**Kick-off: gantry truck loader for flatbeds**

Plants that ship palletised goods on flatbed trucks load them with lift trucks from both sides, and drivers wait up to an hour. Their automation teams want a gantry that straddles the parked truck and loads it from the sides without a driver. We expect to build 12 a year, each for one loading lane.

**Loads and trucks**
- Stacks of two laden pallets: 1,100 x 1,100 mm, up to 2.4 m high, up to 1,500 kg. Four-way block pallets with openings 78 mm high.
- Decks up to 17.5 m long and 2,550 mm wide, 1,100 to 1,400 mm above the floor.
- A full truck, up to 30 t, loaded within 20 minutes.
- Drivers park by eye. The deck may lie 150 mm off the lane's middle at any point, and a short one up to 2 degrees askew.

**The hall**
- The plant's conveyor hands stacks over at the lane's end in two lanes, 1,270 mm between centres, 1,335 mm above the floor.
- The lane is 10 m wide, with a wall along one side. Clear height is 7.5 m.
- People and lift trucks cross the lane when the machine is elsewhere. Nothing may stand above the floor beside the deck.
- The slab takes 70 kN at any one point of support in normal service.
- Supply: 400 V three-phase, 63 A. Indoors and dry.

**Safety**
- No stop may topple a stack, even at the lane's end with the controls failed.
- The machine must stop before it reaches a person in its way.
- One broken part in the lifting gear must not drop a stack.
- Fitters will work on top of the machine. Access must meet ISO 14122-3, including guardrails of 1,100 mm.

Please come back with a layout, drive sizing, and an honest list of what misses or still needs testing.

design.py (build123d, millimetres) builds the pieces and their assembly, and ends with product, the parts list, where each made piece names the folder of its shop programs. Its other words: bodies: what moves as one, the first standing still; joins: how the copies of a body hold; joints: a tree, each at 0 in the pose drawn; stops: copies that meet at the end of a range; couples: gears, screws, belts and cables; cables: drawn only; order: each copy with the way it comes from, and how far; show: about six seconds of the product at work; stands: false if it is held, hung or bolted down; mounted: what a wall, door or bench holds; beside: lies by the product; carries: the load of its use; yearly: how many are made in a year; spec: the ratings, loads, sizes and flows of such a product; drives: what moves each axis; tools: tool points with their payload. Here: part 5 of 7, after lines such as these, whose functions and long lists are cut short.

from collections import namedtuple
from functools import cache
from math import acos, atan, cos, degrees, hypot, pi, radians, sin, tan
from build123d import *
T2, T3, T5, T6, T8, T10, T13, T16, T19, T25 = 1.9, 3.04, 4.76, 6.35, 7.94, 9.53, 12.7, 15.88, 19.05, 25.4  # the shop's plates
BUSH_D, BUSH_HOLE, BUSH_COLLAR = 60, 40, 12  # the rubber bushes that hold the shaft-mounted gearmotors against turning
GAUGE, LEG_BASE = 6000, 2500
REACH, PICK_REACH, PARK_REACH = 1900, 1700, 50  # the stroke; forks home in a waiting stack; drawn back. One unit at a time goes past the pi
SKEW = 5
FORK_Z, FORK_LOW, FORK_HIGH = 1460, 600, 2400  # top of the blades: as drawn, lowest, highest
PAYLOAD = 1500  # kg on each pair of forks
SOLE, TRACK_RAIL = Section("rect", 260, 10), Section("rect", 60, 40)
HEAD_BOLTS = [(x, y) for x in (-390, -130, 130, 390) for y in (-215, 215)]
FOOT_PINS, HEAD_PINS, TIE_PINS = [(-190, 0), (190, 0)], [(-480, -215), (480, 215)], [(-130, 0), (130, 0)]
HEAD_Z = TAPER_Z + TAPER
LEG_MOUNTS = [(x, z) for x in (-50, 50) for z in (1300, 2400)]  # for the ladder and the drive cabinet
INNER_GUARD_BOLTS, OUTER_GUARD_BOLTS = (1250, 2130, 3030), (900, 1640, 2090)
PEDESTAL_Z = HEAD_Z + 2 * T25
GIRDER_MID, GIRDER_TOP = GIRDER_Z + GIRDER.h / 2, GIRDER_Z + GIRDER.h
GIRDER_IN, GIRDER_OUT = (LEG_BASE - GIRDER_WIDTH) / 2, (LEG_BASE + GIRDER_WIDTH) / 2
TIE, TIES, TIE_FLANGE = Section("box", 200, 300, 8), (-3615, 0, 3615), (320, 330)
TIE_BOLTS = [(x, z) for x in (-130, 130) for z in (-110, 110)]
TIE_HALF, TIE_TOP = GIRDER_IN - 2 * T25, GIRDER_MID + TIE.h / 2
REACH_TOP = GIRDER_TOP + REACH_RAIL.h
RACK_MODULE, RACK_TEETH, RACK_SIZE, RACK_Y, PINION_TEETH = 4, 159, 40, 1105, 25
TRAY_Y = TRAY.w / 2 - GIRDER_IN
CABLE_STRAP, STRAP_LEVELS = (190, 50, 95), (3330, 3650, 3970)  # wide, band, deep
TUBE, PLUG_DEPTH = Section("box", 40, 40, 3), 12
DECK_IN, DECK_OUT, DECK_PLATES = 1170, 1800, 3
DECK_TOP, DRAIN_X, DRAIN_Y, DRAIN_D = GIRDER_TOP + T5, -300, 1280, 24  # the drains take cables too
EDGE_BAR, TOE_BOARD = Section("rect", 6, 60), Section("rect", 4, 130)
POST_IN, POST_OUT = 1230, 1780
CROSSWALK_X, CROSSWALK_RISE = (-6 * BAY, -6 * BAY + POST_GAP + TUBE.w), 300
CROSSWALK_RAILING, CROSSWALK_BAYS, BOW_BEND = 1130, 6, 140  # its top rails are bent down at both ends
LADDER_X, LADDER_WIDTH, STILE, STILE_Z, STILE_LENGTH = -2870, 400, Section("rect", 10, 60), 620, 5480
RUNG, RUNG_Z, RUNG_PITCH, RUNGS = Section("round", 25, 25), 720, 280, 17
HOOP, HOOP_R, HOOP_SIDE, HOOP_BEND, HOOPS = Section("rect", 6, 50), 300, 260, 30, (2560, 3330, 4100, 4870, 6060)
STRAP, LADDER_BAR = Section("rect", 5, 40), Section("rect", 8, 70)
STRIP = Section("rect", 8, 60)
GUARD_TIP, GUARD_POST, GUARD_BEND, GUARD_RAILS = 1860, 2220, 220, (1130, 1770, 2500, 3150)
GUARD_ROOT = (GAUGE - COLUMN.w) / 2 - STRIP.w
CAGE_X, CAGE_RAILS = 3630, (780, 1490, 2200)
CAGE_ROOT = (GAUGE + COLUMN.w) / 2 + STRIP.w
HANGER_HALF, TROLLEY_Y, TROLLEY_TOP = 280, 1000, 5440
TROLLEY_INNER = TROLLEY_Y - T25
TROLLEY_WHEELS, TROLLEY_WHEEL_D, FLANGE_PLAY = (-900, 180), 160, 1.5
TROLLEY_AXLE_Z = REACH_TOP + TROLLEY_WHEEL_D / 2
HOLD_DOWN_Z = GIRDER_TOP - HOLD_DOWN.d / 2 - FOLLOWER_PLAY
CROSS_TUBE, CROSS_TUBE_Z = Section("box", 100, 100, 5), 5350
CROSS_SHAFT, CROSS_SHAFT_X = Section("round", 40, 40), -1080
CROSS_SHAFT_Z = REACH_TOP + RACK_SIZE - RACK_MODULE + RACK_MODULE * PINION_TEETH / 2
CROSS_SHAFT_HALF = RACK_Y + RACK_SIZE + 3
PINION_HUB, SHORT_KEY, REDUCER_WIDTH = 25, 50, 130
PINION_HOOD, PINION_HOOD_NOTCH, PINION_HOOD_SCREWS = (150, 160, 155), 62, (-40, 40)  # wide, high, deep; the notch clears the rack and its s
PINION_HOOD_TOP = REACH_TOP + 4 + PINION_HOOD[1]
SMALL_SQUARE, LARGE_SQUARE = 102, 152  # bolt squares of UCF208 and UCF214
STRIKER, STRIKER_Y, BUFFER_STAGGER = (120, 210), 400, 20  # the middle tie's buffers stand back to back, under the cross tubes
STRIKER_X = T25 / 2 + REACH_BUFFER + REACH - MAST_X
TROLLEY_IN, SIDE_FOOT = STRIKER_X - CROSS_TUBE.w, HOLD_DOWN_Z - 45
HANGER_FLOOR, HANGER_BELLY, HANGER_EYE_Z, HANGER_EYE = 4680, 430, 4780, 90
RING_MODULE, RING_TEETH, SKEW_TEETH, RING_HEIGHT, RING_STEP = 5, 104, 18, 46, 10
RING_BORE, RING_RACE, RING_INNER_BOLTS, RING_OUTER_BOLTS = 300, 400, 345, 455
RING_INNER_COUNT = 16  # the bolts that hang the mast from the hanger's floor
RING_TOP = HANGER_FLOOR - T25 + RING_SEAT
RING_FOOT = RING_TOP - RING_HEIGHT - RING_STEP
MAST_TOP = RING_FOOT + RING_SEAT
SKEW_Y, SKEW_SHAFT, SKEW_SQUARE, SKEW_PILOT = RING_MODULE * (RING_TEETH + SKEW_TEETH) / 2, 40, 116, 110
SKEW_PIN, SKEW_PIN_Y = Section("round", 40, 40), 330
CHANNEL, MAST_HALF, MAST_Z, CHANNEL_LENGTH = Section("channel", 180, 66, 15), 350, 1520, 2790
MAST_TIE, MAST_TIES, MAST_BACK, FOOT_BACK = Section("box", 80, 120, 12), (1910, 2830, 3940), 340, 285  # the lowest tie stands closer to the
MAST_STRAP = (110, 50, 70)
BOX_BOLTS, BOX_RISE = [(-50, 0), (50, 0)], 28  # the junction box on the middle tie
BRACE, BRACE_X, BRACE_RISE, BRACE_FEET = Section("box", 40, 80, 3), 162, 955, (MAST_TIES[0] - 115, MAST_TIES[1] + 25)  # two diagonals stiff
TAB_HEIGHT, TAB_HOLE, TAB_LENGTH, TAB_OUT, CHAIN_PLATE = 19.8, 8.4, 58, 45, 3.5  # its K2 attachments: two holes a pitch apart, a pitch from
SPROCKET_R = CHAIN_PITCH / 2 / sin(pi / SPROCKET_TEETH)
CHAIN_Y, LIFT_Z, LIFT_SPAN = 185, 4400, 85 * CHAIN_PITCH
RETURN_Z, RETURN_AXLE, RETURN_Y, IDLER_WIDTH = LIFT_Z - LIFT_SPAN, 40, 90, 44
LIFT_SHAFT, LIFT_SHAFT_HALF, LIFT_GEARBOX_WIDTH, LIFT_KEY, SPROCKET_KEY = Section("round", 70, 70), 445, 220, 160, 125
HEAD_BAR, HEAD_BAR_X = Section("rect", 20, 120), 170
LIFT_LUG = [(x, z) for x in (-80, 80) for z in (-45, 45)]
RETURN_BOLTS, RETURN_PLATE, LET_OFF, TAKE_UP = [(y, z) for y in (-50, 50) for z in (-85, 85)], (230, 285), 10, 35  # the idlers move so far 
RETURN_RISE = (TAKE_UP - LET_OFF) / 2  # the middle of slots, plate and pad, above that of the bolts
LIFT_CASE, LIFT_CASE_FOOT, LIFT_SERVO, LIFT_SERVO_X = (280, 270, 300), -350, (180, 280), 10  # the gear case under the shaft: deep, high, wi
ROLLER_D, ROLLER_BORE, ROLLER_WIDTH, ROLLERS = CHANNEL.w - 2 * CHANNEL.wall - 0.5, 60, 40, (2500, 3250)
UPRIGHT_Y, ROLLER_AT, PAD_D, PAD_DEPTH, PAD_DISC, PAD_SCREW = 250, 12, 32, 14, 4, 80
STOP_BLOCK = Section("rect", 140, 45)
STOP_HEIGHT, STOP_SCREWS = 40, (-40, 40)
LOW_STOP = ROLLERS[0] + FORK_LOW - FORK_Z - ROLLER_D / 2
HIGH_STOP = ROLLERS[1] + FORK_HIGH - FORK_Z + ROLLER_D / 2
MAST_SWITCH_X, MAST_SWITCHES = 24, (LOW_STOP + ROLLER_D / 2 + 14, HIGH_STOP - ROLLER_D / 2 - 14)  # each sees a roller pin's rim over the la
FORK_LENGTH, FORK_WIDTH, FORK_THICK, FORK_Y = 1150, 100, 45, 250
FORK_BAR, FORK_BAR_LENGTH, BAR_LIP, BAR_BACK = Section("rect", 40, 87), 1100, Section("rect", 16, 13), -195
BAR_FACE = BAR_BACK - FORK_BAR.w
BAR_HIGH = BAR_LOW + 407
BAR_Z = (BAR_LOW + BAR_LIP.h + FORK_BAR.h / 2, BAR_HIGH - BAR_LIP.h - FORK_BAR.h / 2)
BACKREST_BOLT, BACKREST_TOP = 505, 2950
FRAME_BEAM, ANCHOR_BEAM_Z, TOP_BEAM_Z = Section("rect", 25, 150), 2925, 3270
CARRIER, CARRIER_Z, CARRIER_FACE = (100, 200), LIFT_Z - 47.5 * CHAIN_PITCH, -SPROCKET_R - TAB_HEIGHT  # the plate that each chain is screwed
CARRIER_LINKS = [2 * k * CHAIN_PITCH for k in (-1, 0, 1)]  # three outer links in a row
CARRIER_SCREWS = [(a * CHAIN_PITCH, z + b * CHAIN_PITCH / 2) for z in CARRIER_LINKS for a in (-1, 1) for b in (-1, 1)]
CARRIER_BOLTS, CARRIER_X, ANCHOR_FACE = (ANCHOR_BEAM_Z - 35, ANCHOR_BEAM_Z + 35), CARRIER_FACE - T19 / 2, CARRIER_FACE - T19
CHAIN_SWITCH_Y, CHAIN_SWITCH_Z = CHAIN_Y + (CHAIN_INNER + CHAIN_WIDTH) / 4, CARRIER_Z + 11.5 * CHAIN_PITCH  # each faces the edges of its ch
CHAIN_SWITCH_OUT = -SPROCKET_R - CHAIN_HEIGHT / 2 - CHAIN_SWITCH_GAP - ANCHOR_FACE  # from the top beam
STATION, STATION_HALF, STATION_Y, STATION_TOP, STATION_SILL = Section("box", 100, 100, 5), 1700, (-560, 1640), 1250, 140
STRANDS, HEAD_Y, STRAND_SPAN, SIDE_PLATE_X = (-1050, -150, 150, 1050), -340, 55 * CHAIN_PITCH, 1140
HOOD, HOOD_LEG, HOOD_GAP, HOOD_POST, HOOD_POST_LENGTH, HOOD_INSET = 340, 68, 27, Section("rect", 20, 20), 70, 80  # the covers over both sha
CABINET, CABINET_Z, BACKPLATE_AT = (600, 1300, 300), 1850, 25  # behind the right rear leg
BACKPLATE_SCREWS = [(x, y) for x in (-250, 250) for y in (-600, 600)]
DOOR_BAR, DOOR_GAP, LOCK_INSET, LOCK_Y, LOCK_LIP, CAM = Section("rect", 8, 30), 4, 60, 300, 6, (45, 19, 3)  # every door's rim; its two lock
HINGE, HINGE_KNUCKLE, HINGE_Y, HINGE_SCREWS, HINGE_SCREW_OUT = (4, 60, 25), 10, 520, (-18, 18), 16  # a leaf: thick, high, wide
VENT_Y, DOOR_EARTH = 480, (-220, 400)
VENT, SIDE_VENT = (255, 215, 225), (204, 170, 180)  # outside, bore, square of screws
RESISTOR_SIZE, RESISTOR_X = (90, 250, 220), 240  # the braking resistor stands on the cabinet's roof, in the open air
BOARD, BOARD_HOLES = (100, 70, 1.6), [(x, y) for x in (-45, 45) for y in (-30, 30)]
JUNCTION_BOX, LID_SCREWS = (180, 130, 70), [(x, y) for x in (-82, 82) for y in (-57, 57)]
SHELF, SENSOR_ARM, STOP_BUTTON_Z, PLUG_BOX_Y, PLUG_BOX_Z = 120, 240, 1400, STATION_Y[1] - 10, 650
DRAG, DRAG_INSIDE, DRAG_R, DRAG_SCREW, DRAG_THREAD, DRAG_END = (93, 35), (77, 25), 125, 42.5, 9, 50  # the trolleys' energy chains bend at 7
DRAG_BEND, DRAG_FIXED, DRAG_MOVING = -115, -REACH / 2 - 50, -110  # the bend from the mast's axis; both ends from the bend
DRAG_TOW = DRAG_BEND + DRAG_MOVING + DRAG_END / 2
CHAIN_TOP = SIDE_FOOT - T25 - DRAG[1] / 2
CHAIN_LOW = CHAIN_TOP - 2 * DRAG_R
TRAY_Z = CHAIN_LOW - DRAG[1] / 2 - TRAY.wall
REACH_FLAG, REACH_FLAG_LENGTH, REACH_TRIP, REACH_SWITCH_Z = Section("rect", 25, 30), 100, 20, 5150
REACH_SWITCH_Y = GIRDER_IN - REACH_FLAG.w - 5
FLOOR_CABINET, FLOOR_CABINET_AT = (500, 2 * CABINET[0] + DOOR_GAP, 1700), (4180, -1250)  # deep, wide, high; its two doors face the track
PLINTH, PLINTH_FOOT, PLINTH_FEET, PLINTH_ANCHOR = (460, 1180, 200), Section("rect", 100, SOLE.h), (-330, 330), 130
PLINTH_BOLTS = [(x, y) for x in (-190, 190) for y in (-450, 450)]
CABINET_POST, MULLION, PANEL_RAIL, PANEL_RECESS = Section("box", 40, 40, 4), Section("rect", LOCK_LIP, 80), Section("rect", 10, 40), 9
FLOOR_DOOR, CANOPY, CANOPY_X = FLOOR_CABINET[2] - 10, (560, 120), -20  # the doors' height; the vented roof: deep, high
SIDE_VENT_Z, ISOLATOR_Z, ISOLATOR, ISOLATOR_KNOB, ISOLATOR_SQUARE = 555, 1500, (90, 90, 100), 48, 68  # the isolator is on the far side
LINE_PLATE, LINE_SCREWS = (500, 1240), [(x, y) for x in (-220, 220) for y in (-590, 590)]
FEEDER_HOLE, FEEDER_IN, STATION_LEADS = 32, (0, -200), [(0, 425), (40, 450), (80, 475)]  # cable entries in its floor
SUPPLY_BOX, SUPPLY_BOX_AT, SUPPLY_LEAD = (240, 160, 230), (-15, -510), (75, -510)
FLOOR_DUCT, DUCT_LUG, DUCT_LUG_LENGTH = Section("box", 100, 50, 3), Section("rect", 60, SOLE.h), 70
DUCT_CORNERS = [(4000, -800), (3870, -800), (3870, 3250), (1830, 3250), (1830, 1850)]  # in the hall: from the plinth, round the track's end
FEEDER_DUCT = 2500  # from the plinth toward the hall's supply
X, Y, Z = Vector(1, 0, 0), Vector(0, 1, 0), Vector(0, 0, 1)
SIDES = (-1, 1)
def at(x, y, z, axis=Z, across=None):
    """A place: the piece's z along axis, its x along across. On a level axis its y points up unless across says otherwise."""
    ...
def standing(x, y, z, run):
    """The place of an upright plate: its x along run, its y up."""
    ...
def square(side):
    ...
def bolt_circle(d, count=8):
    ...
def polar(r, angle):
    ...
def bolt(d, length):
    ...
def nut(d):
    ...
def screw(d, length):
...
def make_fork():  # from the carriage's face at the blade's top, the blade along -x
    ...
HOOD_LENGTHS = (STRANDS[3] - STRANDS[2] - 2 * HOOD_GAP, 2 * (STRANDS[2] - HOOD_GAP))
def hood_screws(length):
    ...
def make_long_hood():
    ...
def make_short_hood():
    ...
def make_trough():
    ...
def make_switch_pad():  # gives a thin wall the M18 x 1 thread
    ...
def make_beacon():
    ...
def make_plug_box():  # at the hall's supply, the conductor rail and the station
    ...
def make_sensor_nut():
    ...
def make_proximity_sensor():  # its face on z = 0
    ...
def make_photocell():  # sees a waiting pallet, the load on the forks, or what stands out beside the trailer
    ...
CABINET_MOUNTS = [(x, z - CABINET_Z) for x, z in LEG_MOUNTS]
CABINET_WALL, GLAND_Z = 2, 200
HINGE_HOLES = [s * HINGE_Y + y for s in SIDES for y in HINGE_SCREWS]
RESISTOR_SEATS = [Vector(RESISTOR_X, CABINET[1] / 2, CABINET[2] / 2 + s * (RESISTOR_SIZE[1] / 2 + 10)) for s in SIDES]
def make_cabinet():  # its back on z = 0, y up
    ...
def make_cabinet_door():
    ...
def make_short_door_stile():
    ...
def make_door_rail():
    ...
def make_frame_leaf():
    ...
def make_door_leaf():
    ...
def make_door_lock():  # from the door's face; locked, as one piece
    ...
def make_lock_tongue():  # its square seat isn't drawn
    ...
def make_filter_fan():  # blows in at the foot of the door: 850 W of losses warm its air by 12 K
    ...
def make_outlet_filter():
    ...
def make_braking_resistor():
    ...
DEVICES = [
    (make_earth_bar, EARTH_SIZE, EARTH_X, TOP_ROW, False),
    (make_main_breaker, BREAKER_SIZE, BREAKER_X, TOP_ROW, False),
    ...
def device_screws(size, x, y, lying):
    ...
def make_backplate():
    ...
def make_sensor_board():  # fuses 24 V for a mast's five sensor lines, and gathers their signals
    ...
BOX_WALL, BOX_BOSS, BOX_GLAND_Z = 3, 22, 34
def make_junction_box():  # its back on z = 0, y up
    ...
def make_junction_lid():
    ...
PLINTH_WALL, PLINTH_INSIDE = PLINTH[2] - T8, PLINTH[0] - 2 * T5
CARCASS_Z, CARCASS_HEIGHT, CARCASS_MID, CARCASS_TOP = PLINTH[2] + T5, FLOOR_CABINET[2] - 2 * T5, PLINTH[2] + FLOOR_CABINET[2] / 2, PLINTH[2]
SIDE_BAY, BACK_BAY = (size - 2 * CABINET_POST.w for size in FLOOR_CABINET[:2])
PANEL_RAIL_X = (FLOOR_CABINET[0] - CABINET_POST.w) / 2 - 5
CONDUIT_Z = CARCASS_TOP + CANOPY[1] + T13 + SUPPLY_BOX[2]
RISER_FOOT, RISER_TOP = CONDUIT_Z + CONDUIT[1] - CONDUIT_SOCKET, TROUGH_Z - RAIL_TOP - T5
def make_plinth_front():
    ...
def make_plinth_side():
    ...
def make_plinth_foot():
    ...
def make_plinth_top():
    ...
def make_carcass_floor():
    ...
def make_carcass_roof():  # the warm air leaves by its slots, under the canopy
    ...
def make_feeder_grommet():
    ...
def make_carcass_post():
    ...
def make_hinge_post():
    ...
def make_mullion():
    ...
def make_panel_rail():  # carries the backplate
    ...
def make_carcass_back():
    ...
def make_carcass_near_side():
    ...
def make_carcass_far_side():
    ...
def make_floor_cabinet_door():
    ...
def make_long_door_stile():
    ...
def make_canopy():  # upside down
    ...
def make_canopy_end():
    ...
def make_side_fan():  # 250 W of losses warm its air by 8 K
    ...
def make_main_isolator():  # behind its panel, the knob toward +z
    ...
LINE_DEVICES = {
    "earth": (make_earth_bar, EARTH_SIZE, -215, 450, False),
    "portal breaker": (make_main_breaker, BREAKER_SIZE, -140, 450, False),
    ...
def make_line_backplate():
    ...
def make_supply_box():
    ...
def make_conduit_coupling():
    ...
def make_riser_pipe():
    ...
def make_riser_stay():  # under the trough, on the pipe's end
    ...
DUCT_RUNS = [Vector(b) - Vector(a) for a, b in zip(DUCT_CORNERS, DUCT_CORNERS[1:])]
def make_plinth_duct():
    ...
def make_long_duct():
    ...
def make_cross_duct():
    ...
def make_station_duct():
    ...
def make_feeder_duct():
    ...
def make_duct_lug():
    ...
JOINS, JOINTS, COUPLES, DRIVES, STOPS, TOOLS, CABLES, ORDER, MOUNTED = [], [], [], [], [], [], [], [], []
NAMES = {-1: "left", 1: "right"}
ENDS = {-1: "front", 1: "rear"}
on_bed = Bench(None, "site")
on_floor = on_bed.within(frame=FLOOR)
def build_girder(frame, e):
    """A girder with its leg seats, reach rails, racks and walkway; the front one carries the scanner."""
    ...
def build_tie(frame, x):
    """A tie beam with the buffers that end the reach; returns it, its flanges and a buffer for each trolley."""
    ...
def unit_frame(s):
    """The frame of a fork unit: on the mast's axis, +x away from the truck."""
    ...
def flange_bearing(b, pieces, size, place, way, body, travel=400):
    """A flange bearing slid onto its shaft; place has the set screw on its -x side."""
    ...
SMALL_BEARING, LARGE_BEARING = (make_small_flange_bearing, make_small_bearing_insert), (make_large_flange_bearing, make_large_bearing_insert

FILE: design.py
def build_trolley(frame, s, rails, racks):
    """A reach trolley with its hanger, wheels, reach drive (at the rear girder) and skew drive."""
    side = NAMES[s]
    b = frame.aside(f"{side} trolley", f"{side} trolley", unit_frame(s))
    b.joint(f"{side} reach", "portal", (0, 0, REACH_TOP), -X, "slide", b.body, range=[0, REACH])
    floor = b.put(make_hanger_floor, at(0, 0, HANGER_FLOOR - T25 / 2))
    webs = [b.put(make_hanger_web, standing(c * (HANGER_HALF - T13 / 2), 0, 0, Y), weld=[floor]) for c in SIDES]
    for c in SIDES:
        slope, normal = Vector(0, c * HANGER_RUN, HANGER_RISE).normalized(), Vector(0, -c * HANGER_RISE, HANGER_RUN).normalized()
        middle = Vector(0, c * (HANGER_BELLY + HANGER_RUN / 2), HANGER_FLOOR + HANGER_RISE / 2) + normal * 12
        b.put(make_hanger_slope, at(*middle, normal, slope), Z, 900, weld=webs)
    plates = {c: b.put(make_trolley_side, standing(0, c * (TROLLEY_Y - T25 / 2), 0, X), c * Y, weld=webs) for c in SIDES}
    tube = b.put(make_trolley_cross_tube, at(TROLLEY_IN + CROSS_TUBE.w / 2, -TROLLEY_INNER, CROSS_TUBE_Z, Y), weld=plates.values())
    striker_z = CROSS_TUBE_Z + CROSS_TUBE.h / 2 - 2 * CROSS_TUBE.wall - STRIKER[1] / 2
    strikers = b.put_all(make_reach_striker, [standing(STRIKER_X + T19 / 2, e * s * STRIKER_Y, striker_z, Y) for e in SIDES], Z, weld=[tube])
    b.put(make_cable_strap, at(-HANGER_HALF - CABLE_STRAP[2], -s * 600, CHAIN_TOP, X, Z), -X, weld=webs[:1])
    b.put(make_chain_bracket, at(DRAG_TOW, s * TRAY_Y, SIDE_FOOT - T25 / 2), -Z, weld=[plates[-s]])
    pins = {}
    for c in SIDES:
        for x in TROLLEY_WHEELS:
            pins[c, x] = b.put(make_trolley_pin, at(x, c * TROLLEY_Y, TROLLEY_AXLE_Z, c * Y), c * Y, weld=[plates[c]])
            b.put(make_roller_pad, standing(x, c * (TROLLEY_Y + T19 / 2), HOLD_DOWN_Z, X), c * Y, weld=[plates[c]])
        b.put(make_switch_pad, standing(0, c * (TROLLEY_Y + T8 / 2), REACH_SWITCH_Z, X), c * Y, weld=[plates[c]])
        b.put(make_hanger_top, at(0, c * (TROLLEY_INNER - 225), TROLLEY_TOP - 12), weld=[*webs, plates[c]])
    for c in SIDES:
        b.put(make_hanger_grommet, at(c * (HANGER_HALF - T13 / 2), 0, HANGER_EYE_Z, X), c * X, 30)
    for (c, x), pin in pins.items():
        place, label = at(x, c * TROLLEY_Y, TROLLEY_AXLE_Z, c * Y), f"{ENDS[c * s]} {'inner' if x < 0 else 'outer'}"
        body = b.joint(f"{side} trolley {label} wheel", b.body, place.position, Y)
        hub = b.aside(f"{label} wheel", body)
        wheel = hub.put(make_trolley_wheel, place)
        hub.step([hub.copy(make_trolley_bearing_outer, place, press=[wheel]), hub.copy(make_trolley_bearing_inner, place, b.body, press=[pin])], c * Y, 100)
        hub.put(make_bore_circlip, place * Pos(0, 0, TROLLEY_BEARING_END + 0.05), c * Y, 50)
        b.fit(hub, c * Y, 150)
        b.put(make_small_circlip, place * Pos(0, 0, TROLLEY_BEARING_END + 0.05), c * Y, 50)
        COUPLES.append({"follows": body, "drive": f"{side} reach", "between": [wheel, rails[c * s][s]], "friction": True})
        stud = at(x, c * (TROLLEY_Y + T19), HOLD_DOWN_Z, c * Y)
        roller = b.joint(f"{side} trolley {label} hold-down", b.body, stud.position, Y)
        b.follower(HOLD_DOWN_PARTS, stud, roller, [-560 * c * Y, 400 * Z])
    for c in SIDES:
        b.sensor(make_proximity_sensor, at(0, c * REACH_SWITCH_Y, REACH_SWITCH_Z, -c * Y), REACH_SWITCH_Y - TROLLEY_Y - T8, behind=False)

    # reach drive
    rear, x, z = s * Y, CROSS_SHAFT_X, CROSS_SHAFT_Z
    body = b.joint(f"{side} cross shaft", b.body, (x, 0, z), Y)
    output = at(x, s * TROLLEY_INNER, z, rear, Z)
    motor = b.step([b.copy(make_reach_gearmotor, at(x, s * TROLLEY_INNER, z, -rear)), b.copy(make_reach_output, output, body)], path=[b.way(-50 * rear), b.way(500 * Z)])
    b.fasten(bolt(12, 45), [(x + u, s * TROLLEY_Y, z + v) for u, v in square(SMALL_SQUARE)], rear)
    lock_bearing = flange_bearing(b, SMALL_BEARING, SMALL_UNIT, at(x, -s * TROLLEY_INNER, z, rear, Z), rear, body)
    b.bolt_bearing([(x + u, -s * TROLLEY_INNER, z + v) for u, v in square(SMALL_SQUARE)], rear, T25, 60)
    halves = {c: at(x, c * s * CROSS_SHAFT_HALF, z, -c * rear, Z) for c in SIDES}
    seats = {c: [place * Pos(0, 0, middle) for d, middle, length in CROSS_SHAFT_KEYS] for c, place in halves.items()}
    b.put(make_cross_shaft, halves[-1], -rear, 1200, body)
    b.put(key(40, SHORT_KEY), seats[-1][2], Z, 30, body)
    sleeve = at(x, 0, z, rear, Z)
    b.put(make_shaft_coupling, sleeve, rear, 80, body)
    shaft = b.aside("cross shaft", body)
    shaft.put(make_cross_shaft, halves[1])
    shaft.put_all(key(40, SHORT_KEY), seats[1][1:], Z, 30)
    b.fit(shaft, rear, 1200)
    lock_bearing()
    b.lock(output, 40, -REDUCER_WIDTH - OUTPUT_COLLAR / 2, 10, body)
    for c in SIDES:
        b.lock(sleeve, 40, c * COUPLING_SCREW, 12, body)
        b.put(key(40, SHORT_KEY), seats[c][0], Z, 30, body)
    for c in SIDES:
        hub = at(x, c * (RACK_Y + 0.5), z, c * Y, Z)
        gear = b.put(make_reach_pinion, hub, c * Y, 100, body)
        b.lock(hub, 40, -PINION_HUB / 2, 12, body)
    COUPLES.append({"follows": body, "drive": f"{side} reach", "ratio": -degrees(2 / (RACK_MODULE * PINION_TEETH)), "between": [gear, racks[s][s]]})
    DRIVES.append({"joint": f"{side} reach", "by": motor, "rated": 5000, "peak": 12000, "speed": 330, "brake": True})  # 6.4 N m x 45 x 0.9 / 50 mm
    for c in SIDES:
        hood = b.aside(f"{ENDS[c * s]} pinion hood")
        shell = hood.put(make_pinion_hood, at(x, c * (TROLLEY_Y + PINION_HOOD[2]), PINION_HOOD_TOP - PINION_HOOD[1] / 2, -c * Y))
        hood.put(make_pinion_hood_top, at(x, c * (TROLLEY_Y + PINION_HOOD[2] / 2), PINION_HOOD_TOP, Z, -c * Y), weld=[shell])
        b.fit(hood, Z, 250)
        b.fasten(screw(8, 16), [(x + a, c * (TROLLEY_Y + T3), PINION_HOOD_TOP + 20) for a in PINION_HOOD_SCREWS], c * Y)

    # skew drive
    body = b.joint(f"{side} skew shaft", b.body, (0, SKEW_Y, MAST_TOP), Z)
    drive, place = b.aside("skew drive"), at(0, SKEW_Y, HANGER_FLOOR)
    motor = drive.step([drive.copy(make_skew_gearmotor, place), drive.copy(make_skew_output, place, body)])
    drive.put(key(SKEW_SHAFT, SKEW_KEY), at(0, SKEW_Y, SKEW_KEY_Z), X, 30, body)
    gear = drive.put(make_skew_pinion, at(0, SKEW_Y, SKEW_PINION_Z), -Z, 100, body)
    drive.lock(at(0, SKEW_Y, SKEW_PINION_Z), SKEW_SHAFT, SKEW_SCREW, 12, body)
    b.fit(drive, Z, 900)
    b.fasten(screw(10, 30), [(u, SKEW_Y + v, HANGER_FLOOR + 14) for u, v in square(SKEW_SQUARE)], Z)
    DRIVES.append({"joint": f"{side} skew", "by": motor, "rated": 1800, "peak": 4000, "speed": 17, "brake": True})  # 2.4 N m x 1011 x 0.75
    return b, strikers[0], webs[1], gear


def build_top_frame(heads):
    """The two girders closed on the trolleys and the tie beams, lifted onto the legs as one, and pinned once it is bolted."""
    frame = on_bed.aside("top frame", "portal")
    girders, rails, racks, tall, edges = ({e: value for e, value in zip(SIDES, column)} for column in zip(*(build_girder(frame, e) for e in SIDES)))
    frame.fit(girders[1])
    trolleys = {s: build_trolley(frame, s, rails, racks) for s in SIDES}
    for s in SIDES:
        frame.fit(trolleys[s][0], -Y)
    flanges = {}
    for x in TIES:
        tie, flanges[x], buffers = build_tie(frame, x)
        frame.fit(tie, Vector(x, 0, 0).normalized() if x else -Y)
        STOPS.extend({"joint": f"{NAMES[s]} reach", "at": 0 if x else REACH, "between": [buffer, trolleys[s][2 if x else 1]]} for s, buffer in buffers.items())
    for e in (1, -1):
        if e < 0:
            frame.fit(girders[e], -Y)
        for x in TIES:
            frame.put_all(make_locating_pin, [at(x + u, e * (TIE_HALF + T25), GIRDER_MID + v, Y) for u, v in TIE_PINS], -e * Y, 55, press=[flanges[x][e]])
        frame.fasten(bolt(20, 50), [(x + u, e * TIE_HALF, GIRDER_MID + v) for x in TIES for u, v in TIE_BOLTS], -e * Y)
    for s in SIDES:
        unit, rows = frame.within(frame=unit_frame(s)), [s * TRAY_Y + c * DRAG_SCREW for c in SIDES]
        chain = unit.copy(make_energy_chain, standing(DRAG_BEND, s * TRAY_Y, CHAIN_LOW + DRAG_R, X))
        unit.step([chain, unit.copy(make_energy_chain_end, at(DRAG_TOW, s * TRAY_Y, CHAIN_TOP), f"{NAMES[s]} trolley")], in_place="opened")
        unit.fasten(screw(4, 10), [(DRAG_BEND + DRAG_FIXED + 20, y, TRAY_Z) for y in rows], -Z)
        unit.fasten(screw(4, 40), [(DRAG_TOW, y, CHAIN_TOP - DRAG[1] / 2) for y in rows], -Z, body=f"{NAMES[s]} trolley", then=[-250 * X, 200 * s * Y, -500 * Z])
    on_bed.fit(frame, Z, 1000)
    spots = [(s * GAUGE / 2 + x, e * LEG_BASE / 2 + y) for s in SIDES for e in SIDES for x, y in HEAD_BOLTS]
    on_bed.fasten(bolt(20, 75), [(*spot, HEAD_Z) for spot in spots], -Z, body="portal")
    for c in SIDES:
        on_bed.fasten(nut(20), [(x, y, PEDESTAL_Z) for x, y in spots if c * (abs(y) - LEG_BASE / 2) * y > 0], Z, 30, "portal", [300 * c * Y])
    for (s, e), head in heads.items():
        on_bed.put_all(make_locating_pin, [at(s * GAUGE / 2 + x, e * LEG_BASE / 2 + y, HEAD_Z + T25) for x, y in HEAD_PINS], -Z, 55, "portal", press=[head])
    return {s: trolleys[s][3] for s in SIDES}, edges[-1][-1], tall


def build_crosswalk(tall):
    """The raised gangway over the left fork unit. Its outer railing runs on over both walkways' ends."""
    b, level = on_bed.within("portal"), DECK_TOP + CROSSWALK_RISE
    rows = [k * CROSSWALK_BAY - POST_IN for k in range(CROSSWALK_BAYS)]
    stringers = [b.put(make_crosswalk_rail, at(x, rows[0] + TUBE.w / 2, level - TUBE.h / 2, Y), Z, TALL_POST, weld=[tall[e][k] for e in SIDES]) for k, x in enumerate(CROSSWALK_X)]
    deck = b.put(make_crosswalk_deck, at(sum(CROSSWALK_X) / 2, 0, level + T5 / 2), weld=stringers)
    for k, inward, top_rail, seat in ((0, 1, make_outer_bow, 2), (1, -1, make_inner_bow, 1)):
        x = CROSSWALK_X[k]
        posts = [tall[-1][k], *b.put_all(make_crosswalk_post, [at(x, y, level + T5) for y in rows[1:]], weld=[deck]), tall[1][k]]
        for z in END_RAILS[1:]:
            b.step([b.copy(make_crosswalk_knee_rail, at(x, y + TUBE.w / 2, z, Y), weld=posts[n : n + 2]) for n, y in enumerate(rows)], Z, CROSSWALK_RAILING)
        b.put(make_crosswalk_toe_board, at(x + inward * (TUBE.w + TOE_BOARD.w) / 2, -CROSSWALK_LENGTH / 2, level + T5 + TOE_BOARD.h / 2, Y), weld=[deck])
        b.put(top_rail, standing(x, 0, level + CROSSWALK_RAILING, Y), weld=sorted({*posts, *(tall[e][seat] for e in SIDES)}))


def fit_carrier(b, c):
    """One chain's carrier with its bolts and jack screw, and the switch that watches the chain above it."""
    y, top = c * CHAIN_Y, CARRIER_Z + CARRIER[1] / 2
    b.put(make_chain_carrier, at(CARRIER_X, y, CARRIER_Z, X), X)
    b.fasten(bolt(16, 40), [(ANCHOR_FACE - FRAME_BEAM.w, y, z) for z in CARRIER_BOLTS], -X)
    b.adjuster(f"{NAMES[c]} jack screw", 55, (CARRIER_X, y, top), Z, ANCHOR_BEAM_Z + FRAME_BEAM.h / 2 + T25 - top, [40 * Z, 300 * X])
    b.sensor(make_proximity_sensor, at(ANCHOR_FACE + CHAIN_SWITCH_OUT, c * CHAIN_SWITCH_Y, CHAIN_SWITCH_Z, -X), FRAME_BEAM.w + CHAIN_SWITCH_OUT)


def build_fork_carriage(mast, s):
    """The inner frame with rollers, chain carriers and fork bars."""
    side = NAMES[s]
    b = mast.aside("inner frame", f"{side} fork carriage")
    b.joint(f"{side} lift", mast.body, (0, 0, ROLLERS[0]), Z, "slide", b.body, range=[FORK_LOW - FORK_Z, FORK_HIGH - FORK_Z])
    across = lambda z: at(ANCHOR_FACE - FRAME_BEAM.w / 2, -UPRIGHT_Y, z, Y, X)
    beam = b.put(make_anchor_beam, across(ANCHOR_BEAM_Z))
    uprights = {c: b.put(make_upright, standing(0, c * (UPRIGHT_Y + T25 / 2), 0, X), c * Y, weld=[beam]) for c in SIDES}
    for piece, z in ((make_top_beam, TOP_BEAM_Z), (make_frame_beam, ROLLERS[0] - 50)):
        b.put(piece, across(z), -X, weld=uprights.values())
    for c in SIDES:
        b.put(make_anchor_lug, at(CARRIER_X, c * CHAIN_Y, ANCHOR_BEAM_Z + (FRAME_BEAM.h + T25) / 2, c * Z, X), X, weld=[beam, uprights[c]])
    for up, z in zip(SIDES, BAR_Z):
        b.put(make_fork_bar, at(BAR_BACK - FORK_BAR.w / 2, up * FORK_BAR_LENGTH / 2, z, -up * Y, X), -X, weld=uprights.values())
    places = {(c, z): at(0, c * (UPRIGHT_Y + T25), z, c * Y) for c in SIDES for z in ROLLERS}
    pins = {(c, z): b.put(make_roller_pin, place, c * Y, weld=[uprights[c]]) for (c, z), place in places.items()}
    rollers = {}
    for (c, z), place in places.items():
        label = f"{ENDS[c * s]} {'lower' if z == ROLLERS[0] else 'upper'}"
        body = b.joint(f"{side} mast {label} roller", b.body, place.position, Y)
        rollers[z] = b.step([b.copy(make_mast_roller, place, body), b.copy(make_mast_roller_inner, place, press=[pins[c, z]])], c * Y, 100)[0]
        b.put(make_large_circlip, place * Pos(0, 0, ROLLER_END + 0.05), c * Y, 50)
        b.adjuster(f"{label} pad bolt", PAD_SCREW, (place * Pos(0, 0, DISC_AT)).position, -c * Y, DISC_AT - ROLLER_PIN_STEPS[0][1], [-PAD_SCREW * c * Y, 300 * X])
        b.put(make_pad_disc, place * Pos(0, 0, DISC_AT), c * Y, 50)
        b.put(make_side_pad, place, c * Y, 50, press=[pins[c, z]])
    for c in SIDES:
        fit_carrier(b, c)
    for z in BAR_Z:
        b.sensor(make_photocell, at(BAR_FACE - 10, 0, z, X), FORK_BAR.w + 10)
    for c in SIDES:
        fork = b.put(make_fork, standing(BAR_FACE, c * FORK_Y, FORK_Z, X), c * Y, 450)
        b.fasten(bolt(12, 35), [(BAR_FACE + LOCK_X, c * FORK_Y, BAR_HIGH + 35)], Z)
        FORKS.append(fork)
    b.put(make_backrest, standing(BAR_FACE - T16 / 2, 0, 0, Y), -X)
    b.fasten(bolt(16, 45), [(BAR_FACE - T16, c * BACKREST_BOLT, z) for c in SIDES for z in BAR_Z], -X)
    TOOLS.append({"on": fork, "at": b.point(BAR_FACE - FORK_THICK - 600, 0, FORK_Z), "payload_kg": PAYLOAD})
    return b, rollers


BOX_FRAME = at(MAST_BACK - MAST_TIE.w, 0, MAST_TIES[1] + BOX_RISE, -X)

def build_mast(s, skew_pinion):
    """The outer mast with slewing ring, lift drive and fork carriage, bolted under its trolley."""
    side = NAMES[s]
    b = on_bed.aside(f"{side} mast", f"{side} mast", unit_frame(s))
    b.joint(f"{side} skew", f"{side} trolley", (0, 0, MAST_TOP), Z, moves=b.body, range=[-SKEW, SKEW])
    channels, ears, upper, lean = {}, {}, {}, radians(BRACE_MITRE)
    diagonal = lambda c, z: at(BRACE_X, c * MAST_HALF, z, Vector(0, -c * cos(lean), sin(lean)), Vector(0, c * sin(lean), cos(lean)))
    for c in SIDES:
        half = b.aside(f"{ENDS[c * s]} side")
        channels[c] = half.put(make_mast_channel, at(0, c * MAST_HALF, MAST_Z, Z, -c * X))
        upper[c] = half.put(make_upper_stop, at(0, c * (MAST_HALF - CHANNEL.wall - STOP_BLOCK.h / 2), HIGH_STOP), weld=[channels[c]])
        ears[c] = [half.put(make_mast_ear if k else make_mast_foot_ear, standing(0, c * (MAST_HALF + T16 / 2), z, X), c * Y, weld=[channels[c]]) for k, z in enumerate(MAST_TIES)]
        b.fit(half, c * Y)
        if c < 0:
            ties = b.put_all(make_mast_tie, [at((MAST_BACK if k else FOOT_BACK) - MAST_TIE.w / 2, -MAST_HALF, z, Y, X) for k, z in enumerate(MAST_TIES)], Y)
            braces = b.put_all(make_mast_brace, map(diagonal, SIDES, BRACE_FEET), Y)
        JOINS.extend([tie, ear, "weld"] for tie, ear in zip(ties, ears[c]))
        JOINS.extend([brace, ears[c][k + (c != SIDES[k])], "weld"] for k, brace in enumerate(braces))
    pad = b.put(make_return_pad, standing(RETURN_PAD_X + T25 / 2, 0, MAST_TIES[0], Y), -X, weld=ties[:1])
    b.put(make_tension_lug, at(RETURN_X + T19 / 2, 0, MAST_TIES[0] + RETURN_RISE + (RETURN_PAD + T19) / 2), -X, weld=[pad])
    b.put(make_mast_cable_strap, at(MAST_BACK - MAST_TIE.w - MAST_STRAP[2], 0, MAST_TIES[2], X), -X, weld=ties[2:])
    crown = b.aside("head")  # welded up, then milled for the ring, then welded to the channels
    head = crown.put(make_mast_head, at(0, 0, MAST_TOP - T25 / 2))
    bars = crown.put_all(make_mast_head_bar, [at(c * HEAD_BAR_X, -MAST_HALF, HEAD_UNDER - HEAD_BAR.h / 2, Y, X) for c in SIDES], -Z, weld=[head])
    for c in SIDES:
        crown.put(make_mast_cheek, standing(0, c * (MAST_HALF + T19 / 2), LIFT_Z, X), c * Y, weld=[head, *bars, channels[c]])
    b.fit(crown, Z, 200)
    b.put(make_skew_stop_pin, at(0, -SKEW_PIN_Y, MAST_TOP), weld=[head])
    beacon = b.device(make_beacon, 50, -MAST_HALF - SHELF / 2, 3400, [channels[-1]], way=-Y)
    gear = b.step([b.copy(make_slewing_ring_outer, at(0, 0, RING_FOOT)), b.copy(make_slewing_ring_inner, at(0, 0, RING_TOP), f"{side} trolley")])[0]
    b.fasten(bolt(16, 55), [(x, y, HEAD_UNDER) for x, y in bolt_circle(RING_OUTER_BOLTS)], -Z, then=[-(HEAD_BAR.h + 10) * Z, -700 * X])
    COUPLES.append({"follows": f"{side} skew shaft", "drive": f"{side} skew", "ratio": -RING_TEETH / SKEW_TEETH, "between": [skew_pinion, gear]})

    box = b.within(frame=BOX_FRAME)
    box.put(make_junction_box, Pos())
    box.fasten(bolt(12, 16), [(x, y, BOX_WALL) for x, y in BOX_BOLTS], Z, 90)
    box.put(make_sensor_board, Pos(0, 0, BOX_BOSS), Z, 100)
    box.fasten(screw(3, 6), [(x, y, BOX_BOSS + BOARD[2]) for x, y in BOARD_HOLES], Z)
    box.put(make_junction_lid, Pos(0, 0, JUNCTION_BOX[2] + T2 / 2))
    box.fasten(screw(4, 12), [(x, y, JUNCTION_BOX[2] + T2) for x, y in LID_SCREWS], Z)

    # lift drive
    body = b.joint(f"{side} lift shaft", b.body, (0, 0, LIFT_Z), Y)
    output = at(0, 0, LIFT_Z, Y, X)
    under_bar = [b.way(-(HEAD_BAR.h + 10) * Z), b.way(-600 * X)]
    lug = lambda z: [(x, y, z) for x, y in LIFT_LUG]
    b.fasten(make_torque_bush, lug(HEAD_UNDER), -Z)
    b.fasten(make_torque_bush, lug(MAST_TOP), Z)
    motor = b.step([b.copy(make_lift_gearmotor, standing(0, 0, LIFT_Z, X)), b.copy(make_lift_output, output, body), b.copy(make_lift_servo, at(LIFT_SERVO_X, 0, LIFT_Z + LIFT_CASE_FOOT, -Z))], path=under_bar)[:2]
    b.fasten(bolt(16, 75), lug(MAST_TOP + BUSH_COLLAR), Z, 120)
    hubs = {c: at(0, c * CHAIN_Y, LIFT_Z, c * Y, X) for c in SIDES}
    sprockets = {c: b.step([b.copy(make_lift_sprocket, hub, body)], path=[b.way(12 * c * Y), *under_bar])[0] for c, hub in hubs.items()}
    shaft, place = b.aside("lift shaft", body), at(0, -LIFT_SHAFT_HALF, LIFT_Z, Y, X)
    shaft.put(make_lift_shaft, place)
    for d, middle, length in LIFT_SHAFT_KEYS:
        shaft.put(key(d, length), place * Pos(0, 0, middle), X, 30)
    b.fit(shaft, Y, 950)
    b.lock(output, LIFT_SHAFT.w, -(LIFT_GEARBOX_WIDTH + OUTPUT_COLLAR) / 2, 12, body)
    for c in SIDES:
        b.lock(hubs[c], LIFT_SHAFT.w, SPROCKET_SCREW, 16, body)
        lock_bearing = flange_bearing(b, LARGE_BEARING, LARGE_UNIT, at(0, c * (MAST_HALF + T19), LIFT_Z, c * Y, X), c * Y, body)
        b.fasten(bolt(16, 40), [(u, c * (MAST_HALF + T19 + LARGE_FLANGE), LIFT_Z + v) for u, v in square(LARGE_SQUARE)], c * Y)
        lock_bearing()
    DRIVES.append({"joint": f"{side} lift", "by": motor, "rated": 32000, "peak": 55000, "speed": 200, "brake": True})  # 24 N m x 150 x 0.9 / 101.5 mm

    carriage, rollers = build_fork_carriage(b, s)
    b.fit(carriage, -Z, 2000)
    for c in SIDES:
        lower = b.put(make_lower_stop, at(0, c * (MAST_HALF - CHANNEL.wall - STOP_BLOCK.h / 2), LOW_STOP - STOP_HEIGHT), -Z, 200)
        b.fasten(bolt(12, 45), [(x, c * MAST_HALF, STOP_Z) for x in STOP_SCREWS], c * Y)
        for z in MAST_SWITCHES:
            b.sensor(make_proximity_sensor, at(-c * MAST_SWITCH_X, c * (MAST_HALF - CHANNEL.wall + 1), z, c * Y), CHANNEL.wall - 1)
    STOPS.append({"joint": f"{side} lift", "at": FORK_LOW - FORK_Z, "between": [rollers[ROLLERS[0]], lower]})
    STOPS.append({"joint": f"{side} lift", "at": FORK_HIGH - FORK_Z, "between": [rollers[ROLLERS[1]], upper[1]]})

    bracket = b.aside("return bracket")
    axle = bracket.put(make_return_axle, at(0, 0, RETURN_Z, Y))
    arms = [bracket.put(make_return_arm, standing(0, c * RETURN_Y, RETURN_Z, X), c * Y, weld=[axle]) for c in SIDES]
    bracket.put(make_return_plate, standing(RETURN_X + T19 / 2, 0, MAST_TIES[0], Y), X, weld=arms)
    idlers = {}
    for c in SIDES:
        place = at(0, c * CHAIN_Y, RETURN_Z, c * Y)
        idler = bracket.joint(f"{side} {ENDS[c * s]} idler", b.body, place.position, Y)
        idlers[c] = idler, bracket.step([bracket.copy(make_idler_sprocket, place, idler), bracket.copy(make_idler_bearing, place, press=[axle])], c * Y, 100)[0]
        bracket.put(make_small_circlip, place * Pos(0, 0, IDLER_WIDTH / 2 + 0.05), c * Y, 50)
    b.fit(bracket, -Z, 700)
    b.fasten(bolt(16, 45), [(RETURN_X, y, MAST_TIES[0] + z) for y, z in RETURN_BOLTS], -X)
    b.adjuster("tension screw", 80, (RETURN_X + T19 / 2, 0, MAST_TIES[0] + RETURN_RISE + RETURN_PLATE[1] / 2), Z, LET_OFF + T19, [35 * Z, 300 * X])
    for c in SIDES:
        chain = b.copy(make_lift_chain, at(0, c * CHAIN_Y, LIFT_Z, Y, -Z))
        wings = [b.copy(make_chain_attachment, at(CARRIER_FACE, c * CHAIN_Y, CARRIER_Z + z, X, out * Y), carriage.body) for z in CARRIER_LINKS for out in SIDES]
        b.step([chain, *wings], in_place="opened")
        b.fasten(screw(8, 20), [(CARRIER_FACE + CHAIN_PLATE, c * CHAIN_Y + y, CARRIER_Z + z) for y, z in CARRIER_SCREWS], X, body=carriage.body)  # set with thread lock
        COUPLES.append({"follows": idlers[c][0], "drive": body, "between": [idlers[c][1], sprockets[c]], "belt": chain})
    COUPLES.append({"follows": body, "drive": f"{side} lift", "between": [wings[0], sprockets[1]], "belt": chain, "ratio": degrees(1 / SPROCKET_R)})
    beacon(b)
    on_bed.fit(b, path=[-150 * Z, s * 2200 * X])
    on_bed.within(f"{side} trolley", unit_frame(s)).fasten(bolt(16, 55), [(x, y, HANGER_FLOOR) for x, y in bolt_circle(RING_INNER_BOLTS, RING_INNER_COUNT)], Z)


def build_guards(s):
    for e in SIDES:
        b, y, inward = on_bed.aside(f"{NAMES[s]} {ENDS[e]} inner guard", "portal"), e * LEG_BASE / 2, -s * X
        strip = b.put(make_inner_guard_strip, at(s * (GUARD_ROOT + STRIP.w / 2), y, INNER_STRIP_Z))
        foot = b.put(make_guard_foot_rail, at(s * GUARD_ROOT, y, GUARD_RAILS[0], inward), inward, weld=[strip])
        rails = b.put_all(make_guard_rail, [at(s * GUARD_ROOT, y, z, inward) for z in GUARD_RAILS[1:3]], inward, weld=[strip])
        loop = b.put(make_guard_loop, standing(s * GUARD_ROOT, y, GUARD_RAILS[3], inward), inward, weld=[strip, *rails])
        b.put(make_guard_post, at(s * GUARD_POST, y + e * TUBE.w, GUARD_RAILS[0] - TUBE.h / 2), e * Y, weld=[foot, loop, *rails])
        on_bed.fit(b, inward, 100)
        on_bed.fasten(bolt(10, 20), [(s * GUARD_ROOT, y, z) for z in INNER_GUARD_BOLTS], inward, body="portal")
    b, outward, foot, middle = on_bed.aside(f"{NAMES[s]} outer guard", "portal"), s * X, CAGE_RAILS[0] - TUBE.h / 2, CAGE_RAILS[1]
    rails, arms = None, {}
    for e in SIDES:
        y = e * LEG_BASE / 2
        post = b.put(make_outer_guard_post, at(s * CAGE_X, y, foot), e * Y)
        rails = rails or b.put_all(make_outer_guard_rail, [at(s * CAGE_X, (TUBE.w - LEG_BASE) / 2, z, Y) for z in CAGE_RAILS], Y)
        JOINS.extend([rail, post, "weld"] for rail in rails)
        arms = b.put_all(make_outer_guard_arm, [at(s * CAGE_ROOT, y, z, outward) for z in CAGE_RAILS], -outward, weld=[post])
        b.put(make_outer_guard_strip, at(s * (CAGE_ROOT - STRIP.w / 2), y, OUTER_STRIP_Z), -outward, weld=arms)
        b.put(make_end_mesh, at(s * (CAGE_ROOT + CAGE_ARM / 2 + 20), y + e * TUBE.w / 2, middle, e * Y), e * Y, weld=arms[::2])
    b.put(make_outer_guard_post, at(s * (CAGE_X + TUBE.w), 0, foot), outward, weld=rails)
    b.put_all(make_side_mesh, [at(s * (CAGE_X + TUBE.w / 2), e * 630, middle, outward) for e in SIDES], outward, weld=rails[::2])
    on_bed.fit(b, outward, 1000)
    on_bed.fasten(bolt(10, 20), [(s * CAGE_ROOT, e * LEG_BASE / 2, z) for e in SIDES for z in OUTER_GUARD_BOLTS], outward, body="portal")


def build_ladder(edge_bar):
    b, y = on_bed.aside("ladder", "portal", Pos(LADDER_X, 0, 0)), -DECK_OUT - STILE.h / 2
    stile = lambda c, **joins: b.put(make_stile, at(c * (LADDER_WIDTH + STILE.w) / 2, y, STILE_Z), c * X, **joins)
    stiles = [stile(-1, weld=[edge_bar])]
    rungs = b.put_all(make_rung, [at(-LADDER_WIDTH / 2, y, RUNG_Z + k * RUNG_PITCH, X) for k in range(RUNGS)], X, weld=stiles)
    stiles.append(stile(1, weld=[*rungs, edge_bar]))
    levels = sorted({z for x, z in LEG_MOUNTS})
    b.put_all(make_ladder_bracket, [at(0, -GIRDER_OUT, z, -Y) for z in levels], Y, weld=stiles)
    hoops = b.put_all(make_cage_hoop, [at(0, y, z, Z, -X) for z in HOOPS], -Y, weld=stiles)
    for angle in range(0, 181, 45):
        out = Vector(*polar(1, -radians(angle)), 0)
        spot = Vector(0, y - HOOP_BEND - HOOP_SIDE, HOOPS[0] - HOOP.h / 2) + out * (HOOP_R + (HOOP.w + STRAP.w) / 2)
        b.put(make_cage_strap, at(*spot, Z, out), out, weld=hoops)
    on_bed.fit(b, -Y, 1000)
    on_bed.fasten(bolt(10, 20), [(x - GAUGE / 2, -GIRDER_OUT - LADDER_BAR.w, z) for x, z in LEG_MOUNTS], -Y, 60, "portal", [-100 * Z, -1200 * X])


CABINET_FRAME = at(GAUGE / 2, GIRDER_OUT, CABINET_Z, Y)


def fit_out(bench, name, piece, devices):
    """A backplate on z = 0 with its devices, built aside."""
    panel = bench.aside(name)
    panel.put(piece, Pos(0, 0, T5 / 2))
    for device, size, x, y, lying in devices:
        panel.put(device, at(x, y, T5, Z, Y if lying else X), Z, 300)
        panel.fasten(screw(4, 8), [(*spot, T5 + 3) for spot in device_screws(size, x, y, lying)], Z)
    return panel


def build_door(bench, name, skin, stile, high):
    """A door on z = 0, its hinges toward -x: a skin stitch-welded to a rim, and two locks."""
    b, half = bench.aside(name), CABINET[0] / 2
    face = b.put(skin, Pos(0, 0, DOOR_BAR.h + T2 / 2))
    stiles = b.put_all(stile, [at(c * (half - DOOR_BAR.w / 2), -high / 2, DOOR_BAR.h / 2, Y) for c in SIDES], -Z, weld=[face])
    b.put_all(make_door_rail, [at(DOOR_BAR.w - half, c * (high - DOOR_BAR.w) / 2, DOOR_BAR.h / 2, X) for c in SIDES], -Z, weld=[face, *stiles])
    locks = lambda z: [(half - LOCK_INSET, c * LOCK_Y, z) for c in SIDES]
    b.fasten(make_door_lock, locks(DOOR_BAR.h + T2), Z, then=[20 * Z])
    b.fasten(make_sensor_nut, locks(DOOR_BAR.h), -Z, then=[-20 * Z])
    b.put_all(make_lock_tongue, [Pos(spot) for spot in locks(-LOCK_LIP - CAM[2] / 2)], -Z)
    b.fasten(screw(6, 16), locks(-LOCK_LIP - CAM[2]), -Z)
    return b


def hang_door(b, door):
    b.fit(door, path=[-30 * X, 100 * Z])
    for c in SIDES:
        place = at(-CABINET[0] / 2, c * HINGE_Y, 0, -X, Z)
        b.step([b.copy(make_frame_leaf, place), b.copy(make_door_leaf, place)], -X, 50)
    b.fasten(screw(5, 10), [(-CABINET[0] / 2 - HINGE[0], y, c * HINGE_SCREW_OUT) for y in HINGE_HOLES for c in SIDES], -X)


def build_cabinet():
    b = on_bed.within("portal", CABINET_FRAME)
    b.put(make_cabinet, Pos())
    b.fasten(bolt(10, 16), [(x, y, CABINET_WALL) for x, y in CABINET_MOUNTS], Z, 330)
    b.fit(fit_out(b.within(frame=Pos(0, 0, BACKPLATE_AT)), "backplate", make_backplate, DEVICES), Z, 400)
    b.fasten(screw(8, 16), [(x, y, BACKPLATE_AT + T5) for x, y in BACKPLATE_SCREWS], Z, 240)
    b.put(make_braking_resistor, at(RESISTOR_X, CABINET[1] / 2, CABINET[2] / 2, Y), Y)
    b.fasten(screw(4, 10), [seat + 3 * Y for seat in RESISTOR_SEATS], Y)
    rim = b.within(frame=Pos(0, 0, CABINET[2]))
    door = build_door(rim, "cabinet door", make_cabinet_door, make_short_door_stile, CABINET[1])
    for s, vent in zip(SIDES, (make_filter_fan, make_outlet_filter)):
        door.put(vent, Pos(0, s * VENT_Y, DOOR_BAR.h + T2))
        door.fasten(screw(4, 12), [(x, s * VENT_Y + y, DOOR_BAR.h) for x, y in square(VENT[2])], -Z)
    door.fasten(screw(6, 16), [(*DOOR_EARTH, DOOR_BAR.h + T2)], Z)
    door.fasten(nut(6), [(*DOOR_EARTH, DOOR_BAR.h)], -Z)
    hang_door(rim, door)


FLOOR_CABINET_FRAME = Pos(*FLOOR_CABINET_AT)
LINE_FRAME = at(PANEL_RAIL_X - PANEL_RAIL.w / 2, 0, CARCASS_MID, -X)


def build_carcass(bench):
    """The floor cabinet's welded body, with its canopy, fan, isolator and supply box."""
    b, (x, y), (deep, wide) = bench.aside("floor cabinet"), ((size - CABINET_POST.w) / 2 for size in FLOOR_CABINET[:2]), FLOOR_CABINET[:2]
    floor = b.put(make_carcass_floor, at(0, 0, CARCASS_Z - T5 / 2))
    backs = b.put_all(make_carcass_post, [at(x, c * y, CARCASS_Z) for c in SIDES], weld=[floor])
    fronts = b.put_all(make_hinge_post, [at(-x, c * y, CARCASS_MID - c * CARCASS_HEIGHT / 2, c * Z, c * Y) for c in SIDES], weld=[floor])
    mullion = b.put(make_mullion, at((MULLION.w - deep) / 2, 0, CARCASS_Z), weld=[floor])
    roof = b.put(make_carcass_roof, at(0, 0, CARCASS_TOP - T5 / 2), weld=[*backs, *fronts, mullion])
    b.put_all(make_panel_rail, [at(PANEL_RAIL_X, -BACK_BAY / 2, CARCASS_MID + v, Y) for u, v in LINE_SCREWS if u > 0], X, weld=backs)
    b.put(make_carcass_back, standing(deep / 2 - PANEL_RECESS - T2 / 2, 0, CARCASS_MID, Y), X, weld=[*backs, floor, roof])
    for c, piece, *posts in zip(SIDES, (make_carcass_near_side, make_carcass_far_side), backs, fronts):
        b.put(piece, standing(0, c * (wide / 2 - PANEL_RECESS - T2 / 2), CARCASS_MID, X), c * Y, weld=[*posts, floor, roof])
    ends = b.put_all(make_canopy_end, [standing(CANOPY_X, c * (wide / 2 - 2 * T3), CARCASS_TOP, X) for c in SIDES], weld=[roof])
    canopy = b.put(make_canopy, at(CANOPY_X, 0, CARCASS_TOP + CANOPY[1], -Z), weld=ends)
    b.device(make_supply_box, *SUPPLY_BOX_AT, CARCASS_TOP + CANOPY[1] + T13, [canopy])(b)
    b.put(make_conduit_coupling, at(*SUPPLY_BOX_AT, CONDUIT_Z), Z, 30)
    b.put_all(make_deck_grommet, [at(*spot, CARCASS_Z - T5 / 2) for spot in STATION_LEADS], -Z, 30)
    b.put_all(make_feeder_grommet, [at(*FEEDER_IN, CARCASS_Z - T5 / 2), at(*SUPPLY_LEAD, CARCASS_TOP - T5 / 2)], -Z, 30)
    skin = wide / 2 - PANEL_RECESS
    b.put(make_side_fan, at(0, -skin, SIDE_VENT_Z, -Y), -Y)
    b.fasten(screw(4, 12), [(u, T2 - skin, SIDE_VENT_Z + v) for u, v in square(SIDE_VENT[2])], Y, then=[100 * Y, -400 * X])
    b.step([b.copy(make_main_isolator, at(0, skin - T2, ISOLATOR_Z, Y))], path=[b.way(-100 * Y), b.way(-400 * X)])
    b.fasten(screw(4, 12), [(u, skin, ISOLATOR_Z + v) for u, v in square(ISOLATOR_SQUARE)], Y)
    return b


def build_floor_cabinet():
    """The line's cabinet beside the right track, on its plinth, with the riser to the supply trough."""
    b = on_floor.within(frame=FLOOR_CABINET_FRAME)
    base = b.aside("plinth")
    top = base.put(make_plinth_top, at(0, 0, PLINTH_WALL + T8 / 2))
    walls = base.put_all(make_plinth_front, [standing(c * (PLINTH[0] - T5) / 2, 0, 0, Y) for c in SIDES], -Z, weld=[top])
    base.put_all(make_plinth_side, [standing(0, c * (PLINTH[1] - T5) / 2, 0, X) for c in SIDES], -Z, weld=[top, *walls])
    feet = base.put_all(make_plinth_foot, [at(-PLINTH_INSIDE / 2, y, SOLE.h / 2, X) for y in PLINTH_FEET], -Z, weld=walls)
    b.fit(base)
    MOUNTED.extend(feet + b.fasten(make_anchor_bolt, [(c * PLINTH_ANCHOR, y, SOLE.h) for y in PLINTH_FEET for c in SIDES], Z))
    b.fit(build_carcass(b))
    b.fasten(bolt(10, 16), [(x, y, CARCASS_Z) for x, y in PLINTH_BOLTS], Z)
    panel = b.within(frame=LINE_FRAME)
    panel.fit(fit_out(panel, "line backplate", make_line_backplate, LINE_DEVICES.values()), path=[20 * Z, (BACK_BAY + MULLION.h) / 4 * X, 500 * Z])
    panel.fasten(screw(8, 16), [(x, y, T5) for x, y in LINE_SCREWS], Z)
    for c in SIDES:
        rim = b.within(frame=at(-FLOOR_CABINET[0] / 2, c * (CABINET[0] + DOOR_GAP) / 2, CARCASS_MID, -X, -c * Y))
        hang_door(rim, build_door(rim, f"{ENDS[c]} floor cabinet door", make_floor_cabinet_door, make_long_door_stile, FLOOR_DOOR))
    pipe = b.put(make_riser_pipe, at(*SUPPLY_BOX_AT, RISER_FOOT), Z, RISER_TOP - RISER_FOOT)
    b.put(make_riser_stay, at(*SUPPLY_BOX_AT, RISER_TOP + T5 / 2), X, weld=[pipe, f"{make_trough.piece}-1"])
    b.put(make_feeder_grommet, at(*SUPPLY_BOX_AT, RISER_TOP + T5 / 2), Z, 30)


def lay_ducts():
    """The floor ducts from the cabinet's plinth: one to the station, one to the hall's supply."""
    feeder = (FLOOR_CABINET_AT[0], FLOOR_CABINET_AT[1] - PLINTH[1] / 2 + 50)
    to_station = zip((make_plinth_duct, make_long_duct, make_cross_duct, make_station_duct), DUCT_CORNERS, DUCT_RUNS)
    for name, lengths, out in (("station ducts", to_station, -X), ("feeder duct", [(make_feeder_duct, feeder, -FEEDER_DUCT * Y)], -Y)):
        b, ducts, lugs, anchors = on_floor.aside(name), [], [], []
        for piece, start, run in lengths:
            way = run.normalized()
            ducts.append(b.put(piece, at(*start, FLOOR_DUCT.h / 2, way), weld=ducts[-1:]))
            right = way.cross(Z)
            for share in () if piece is make_plinth_duct else (0.2, 0.8):
                root = Vector(start) + run * share + right * FLOOR_DUCT.w / 2
                lugs.append(b.put(make_duct_lug, at(*root + SOLE.h / 2 * Z, right), right, weld=ducts[-1:]))
                anchors.append(root + right * (DUCT_LUG_LENGTH - DUCT_LUG.w / 2) + SOLE.h * Z)
        if piece is make_feeder_duct:
            b.device(make_plug_box, feeder[0], feeder[1] - FEEDER_DUCT + SHELF, FLOOR_DUCT.h + T13, ducts, Y)(b)
        on_floor.fit(b, path=[60 * out, 100 * Z])
        MOUNTED.extend(lugs + on_floor.fasten(make_anchor_bolt, anchors, Z))


HOODS = [((make_short_hood, make_long_hood)[k % 2], k * sum(STRANDS[2:]) / 2, HOOD_LENGTHS[1 - k % 2]) for k in range(-2, 3)]
HOOD_POSTS = [(x + u, e, STATION_Y[e > 0] - e * HOOD_INSET) for piece, x, length in HOODS for u in hood_screws(length) for e in SIDES]
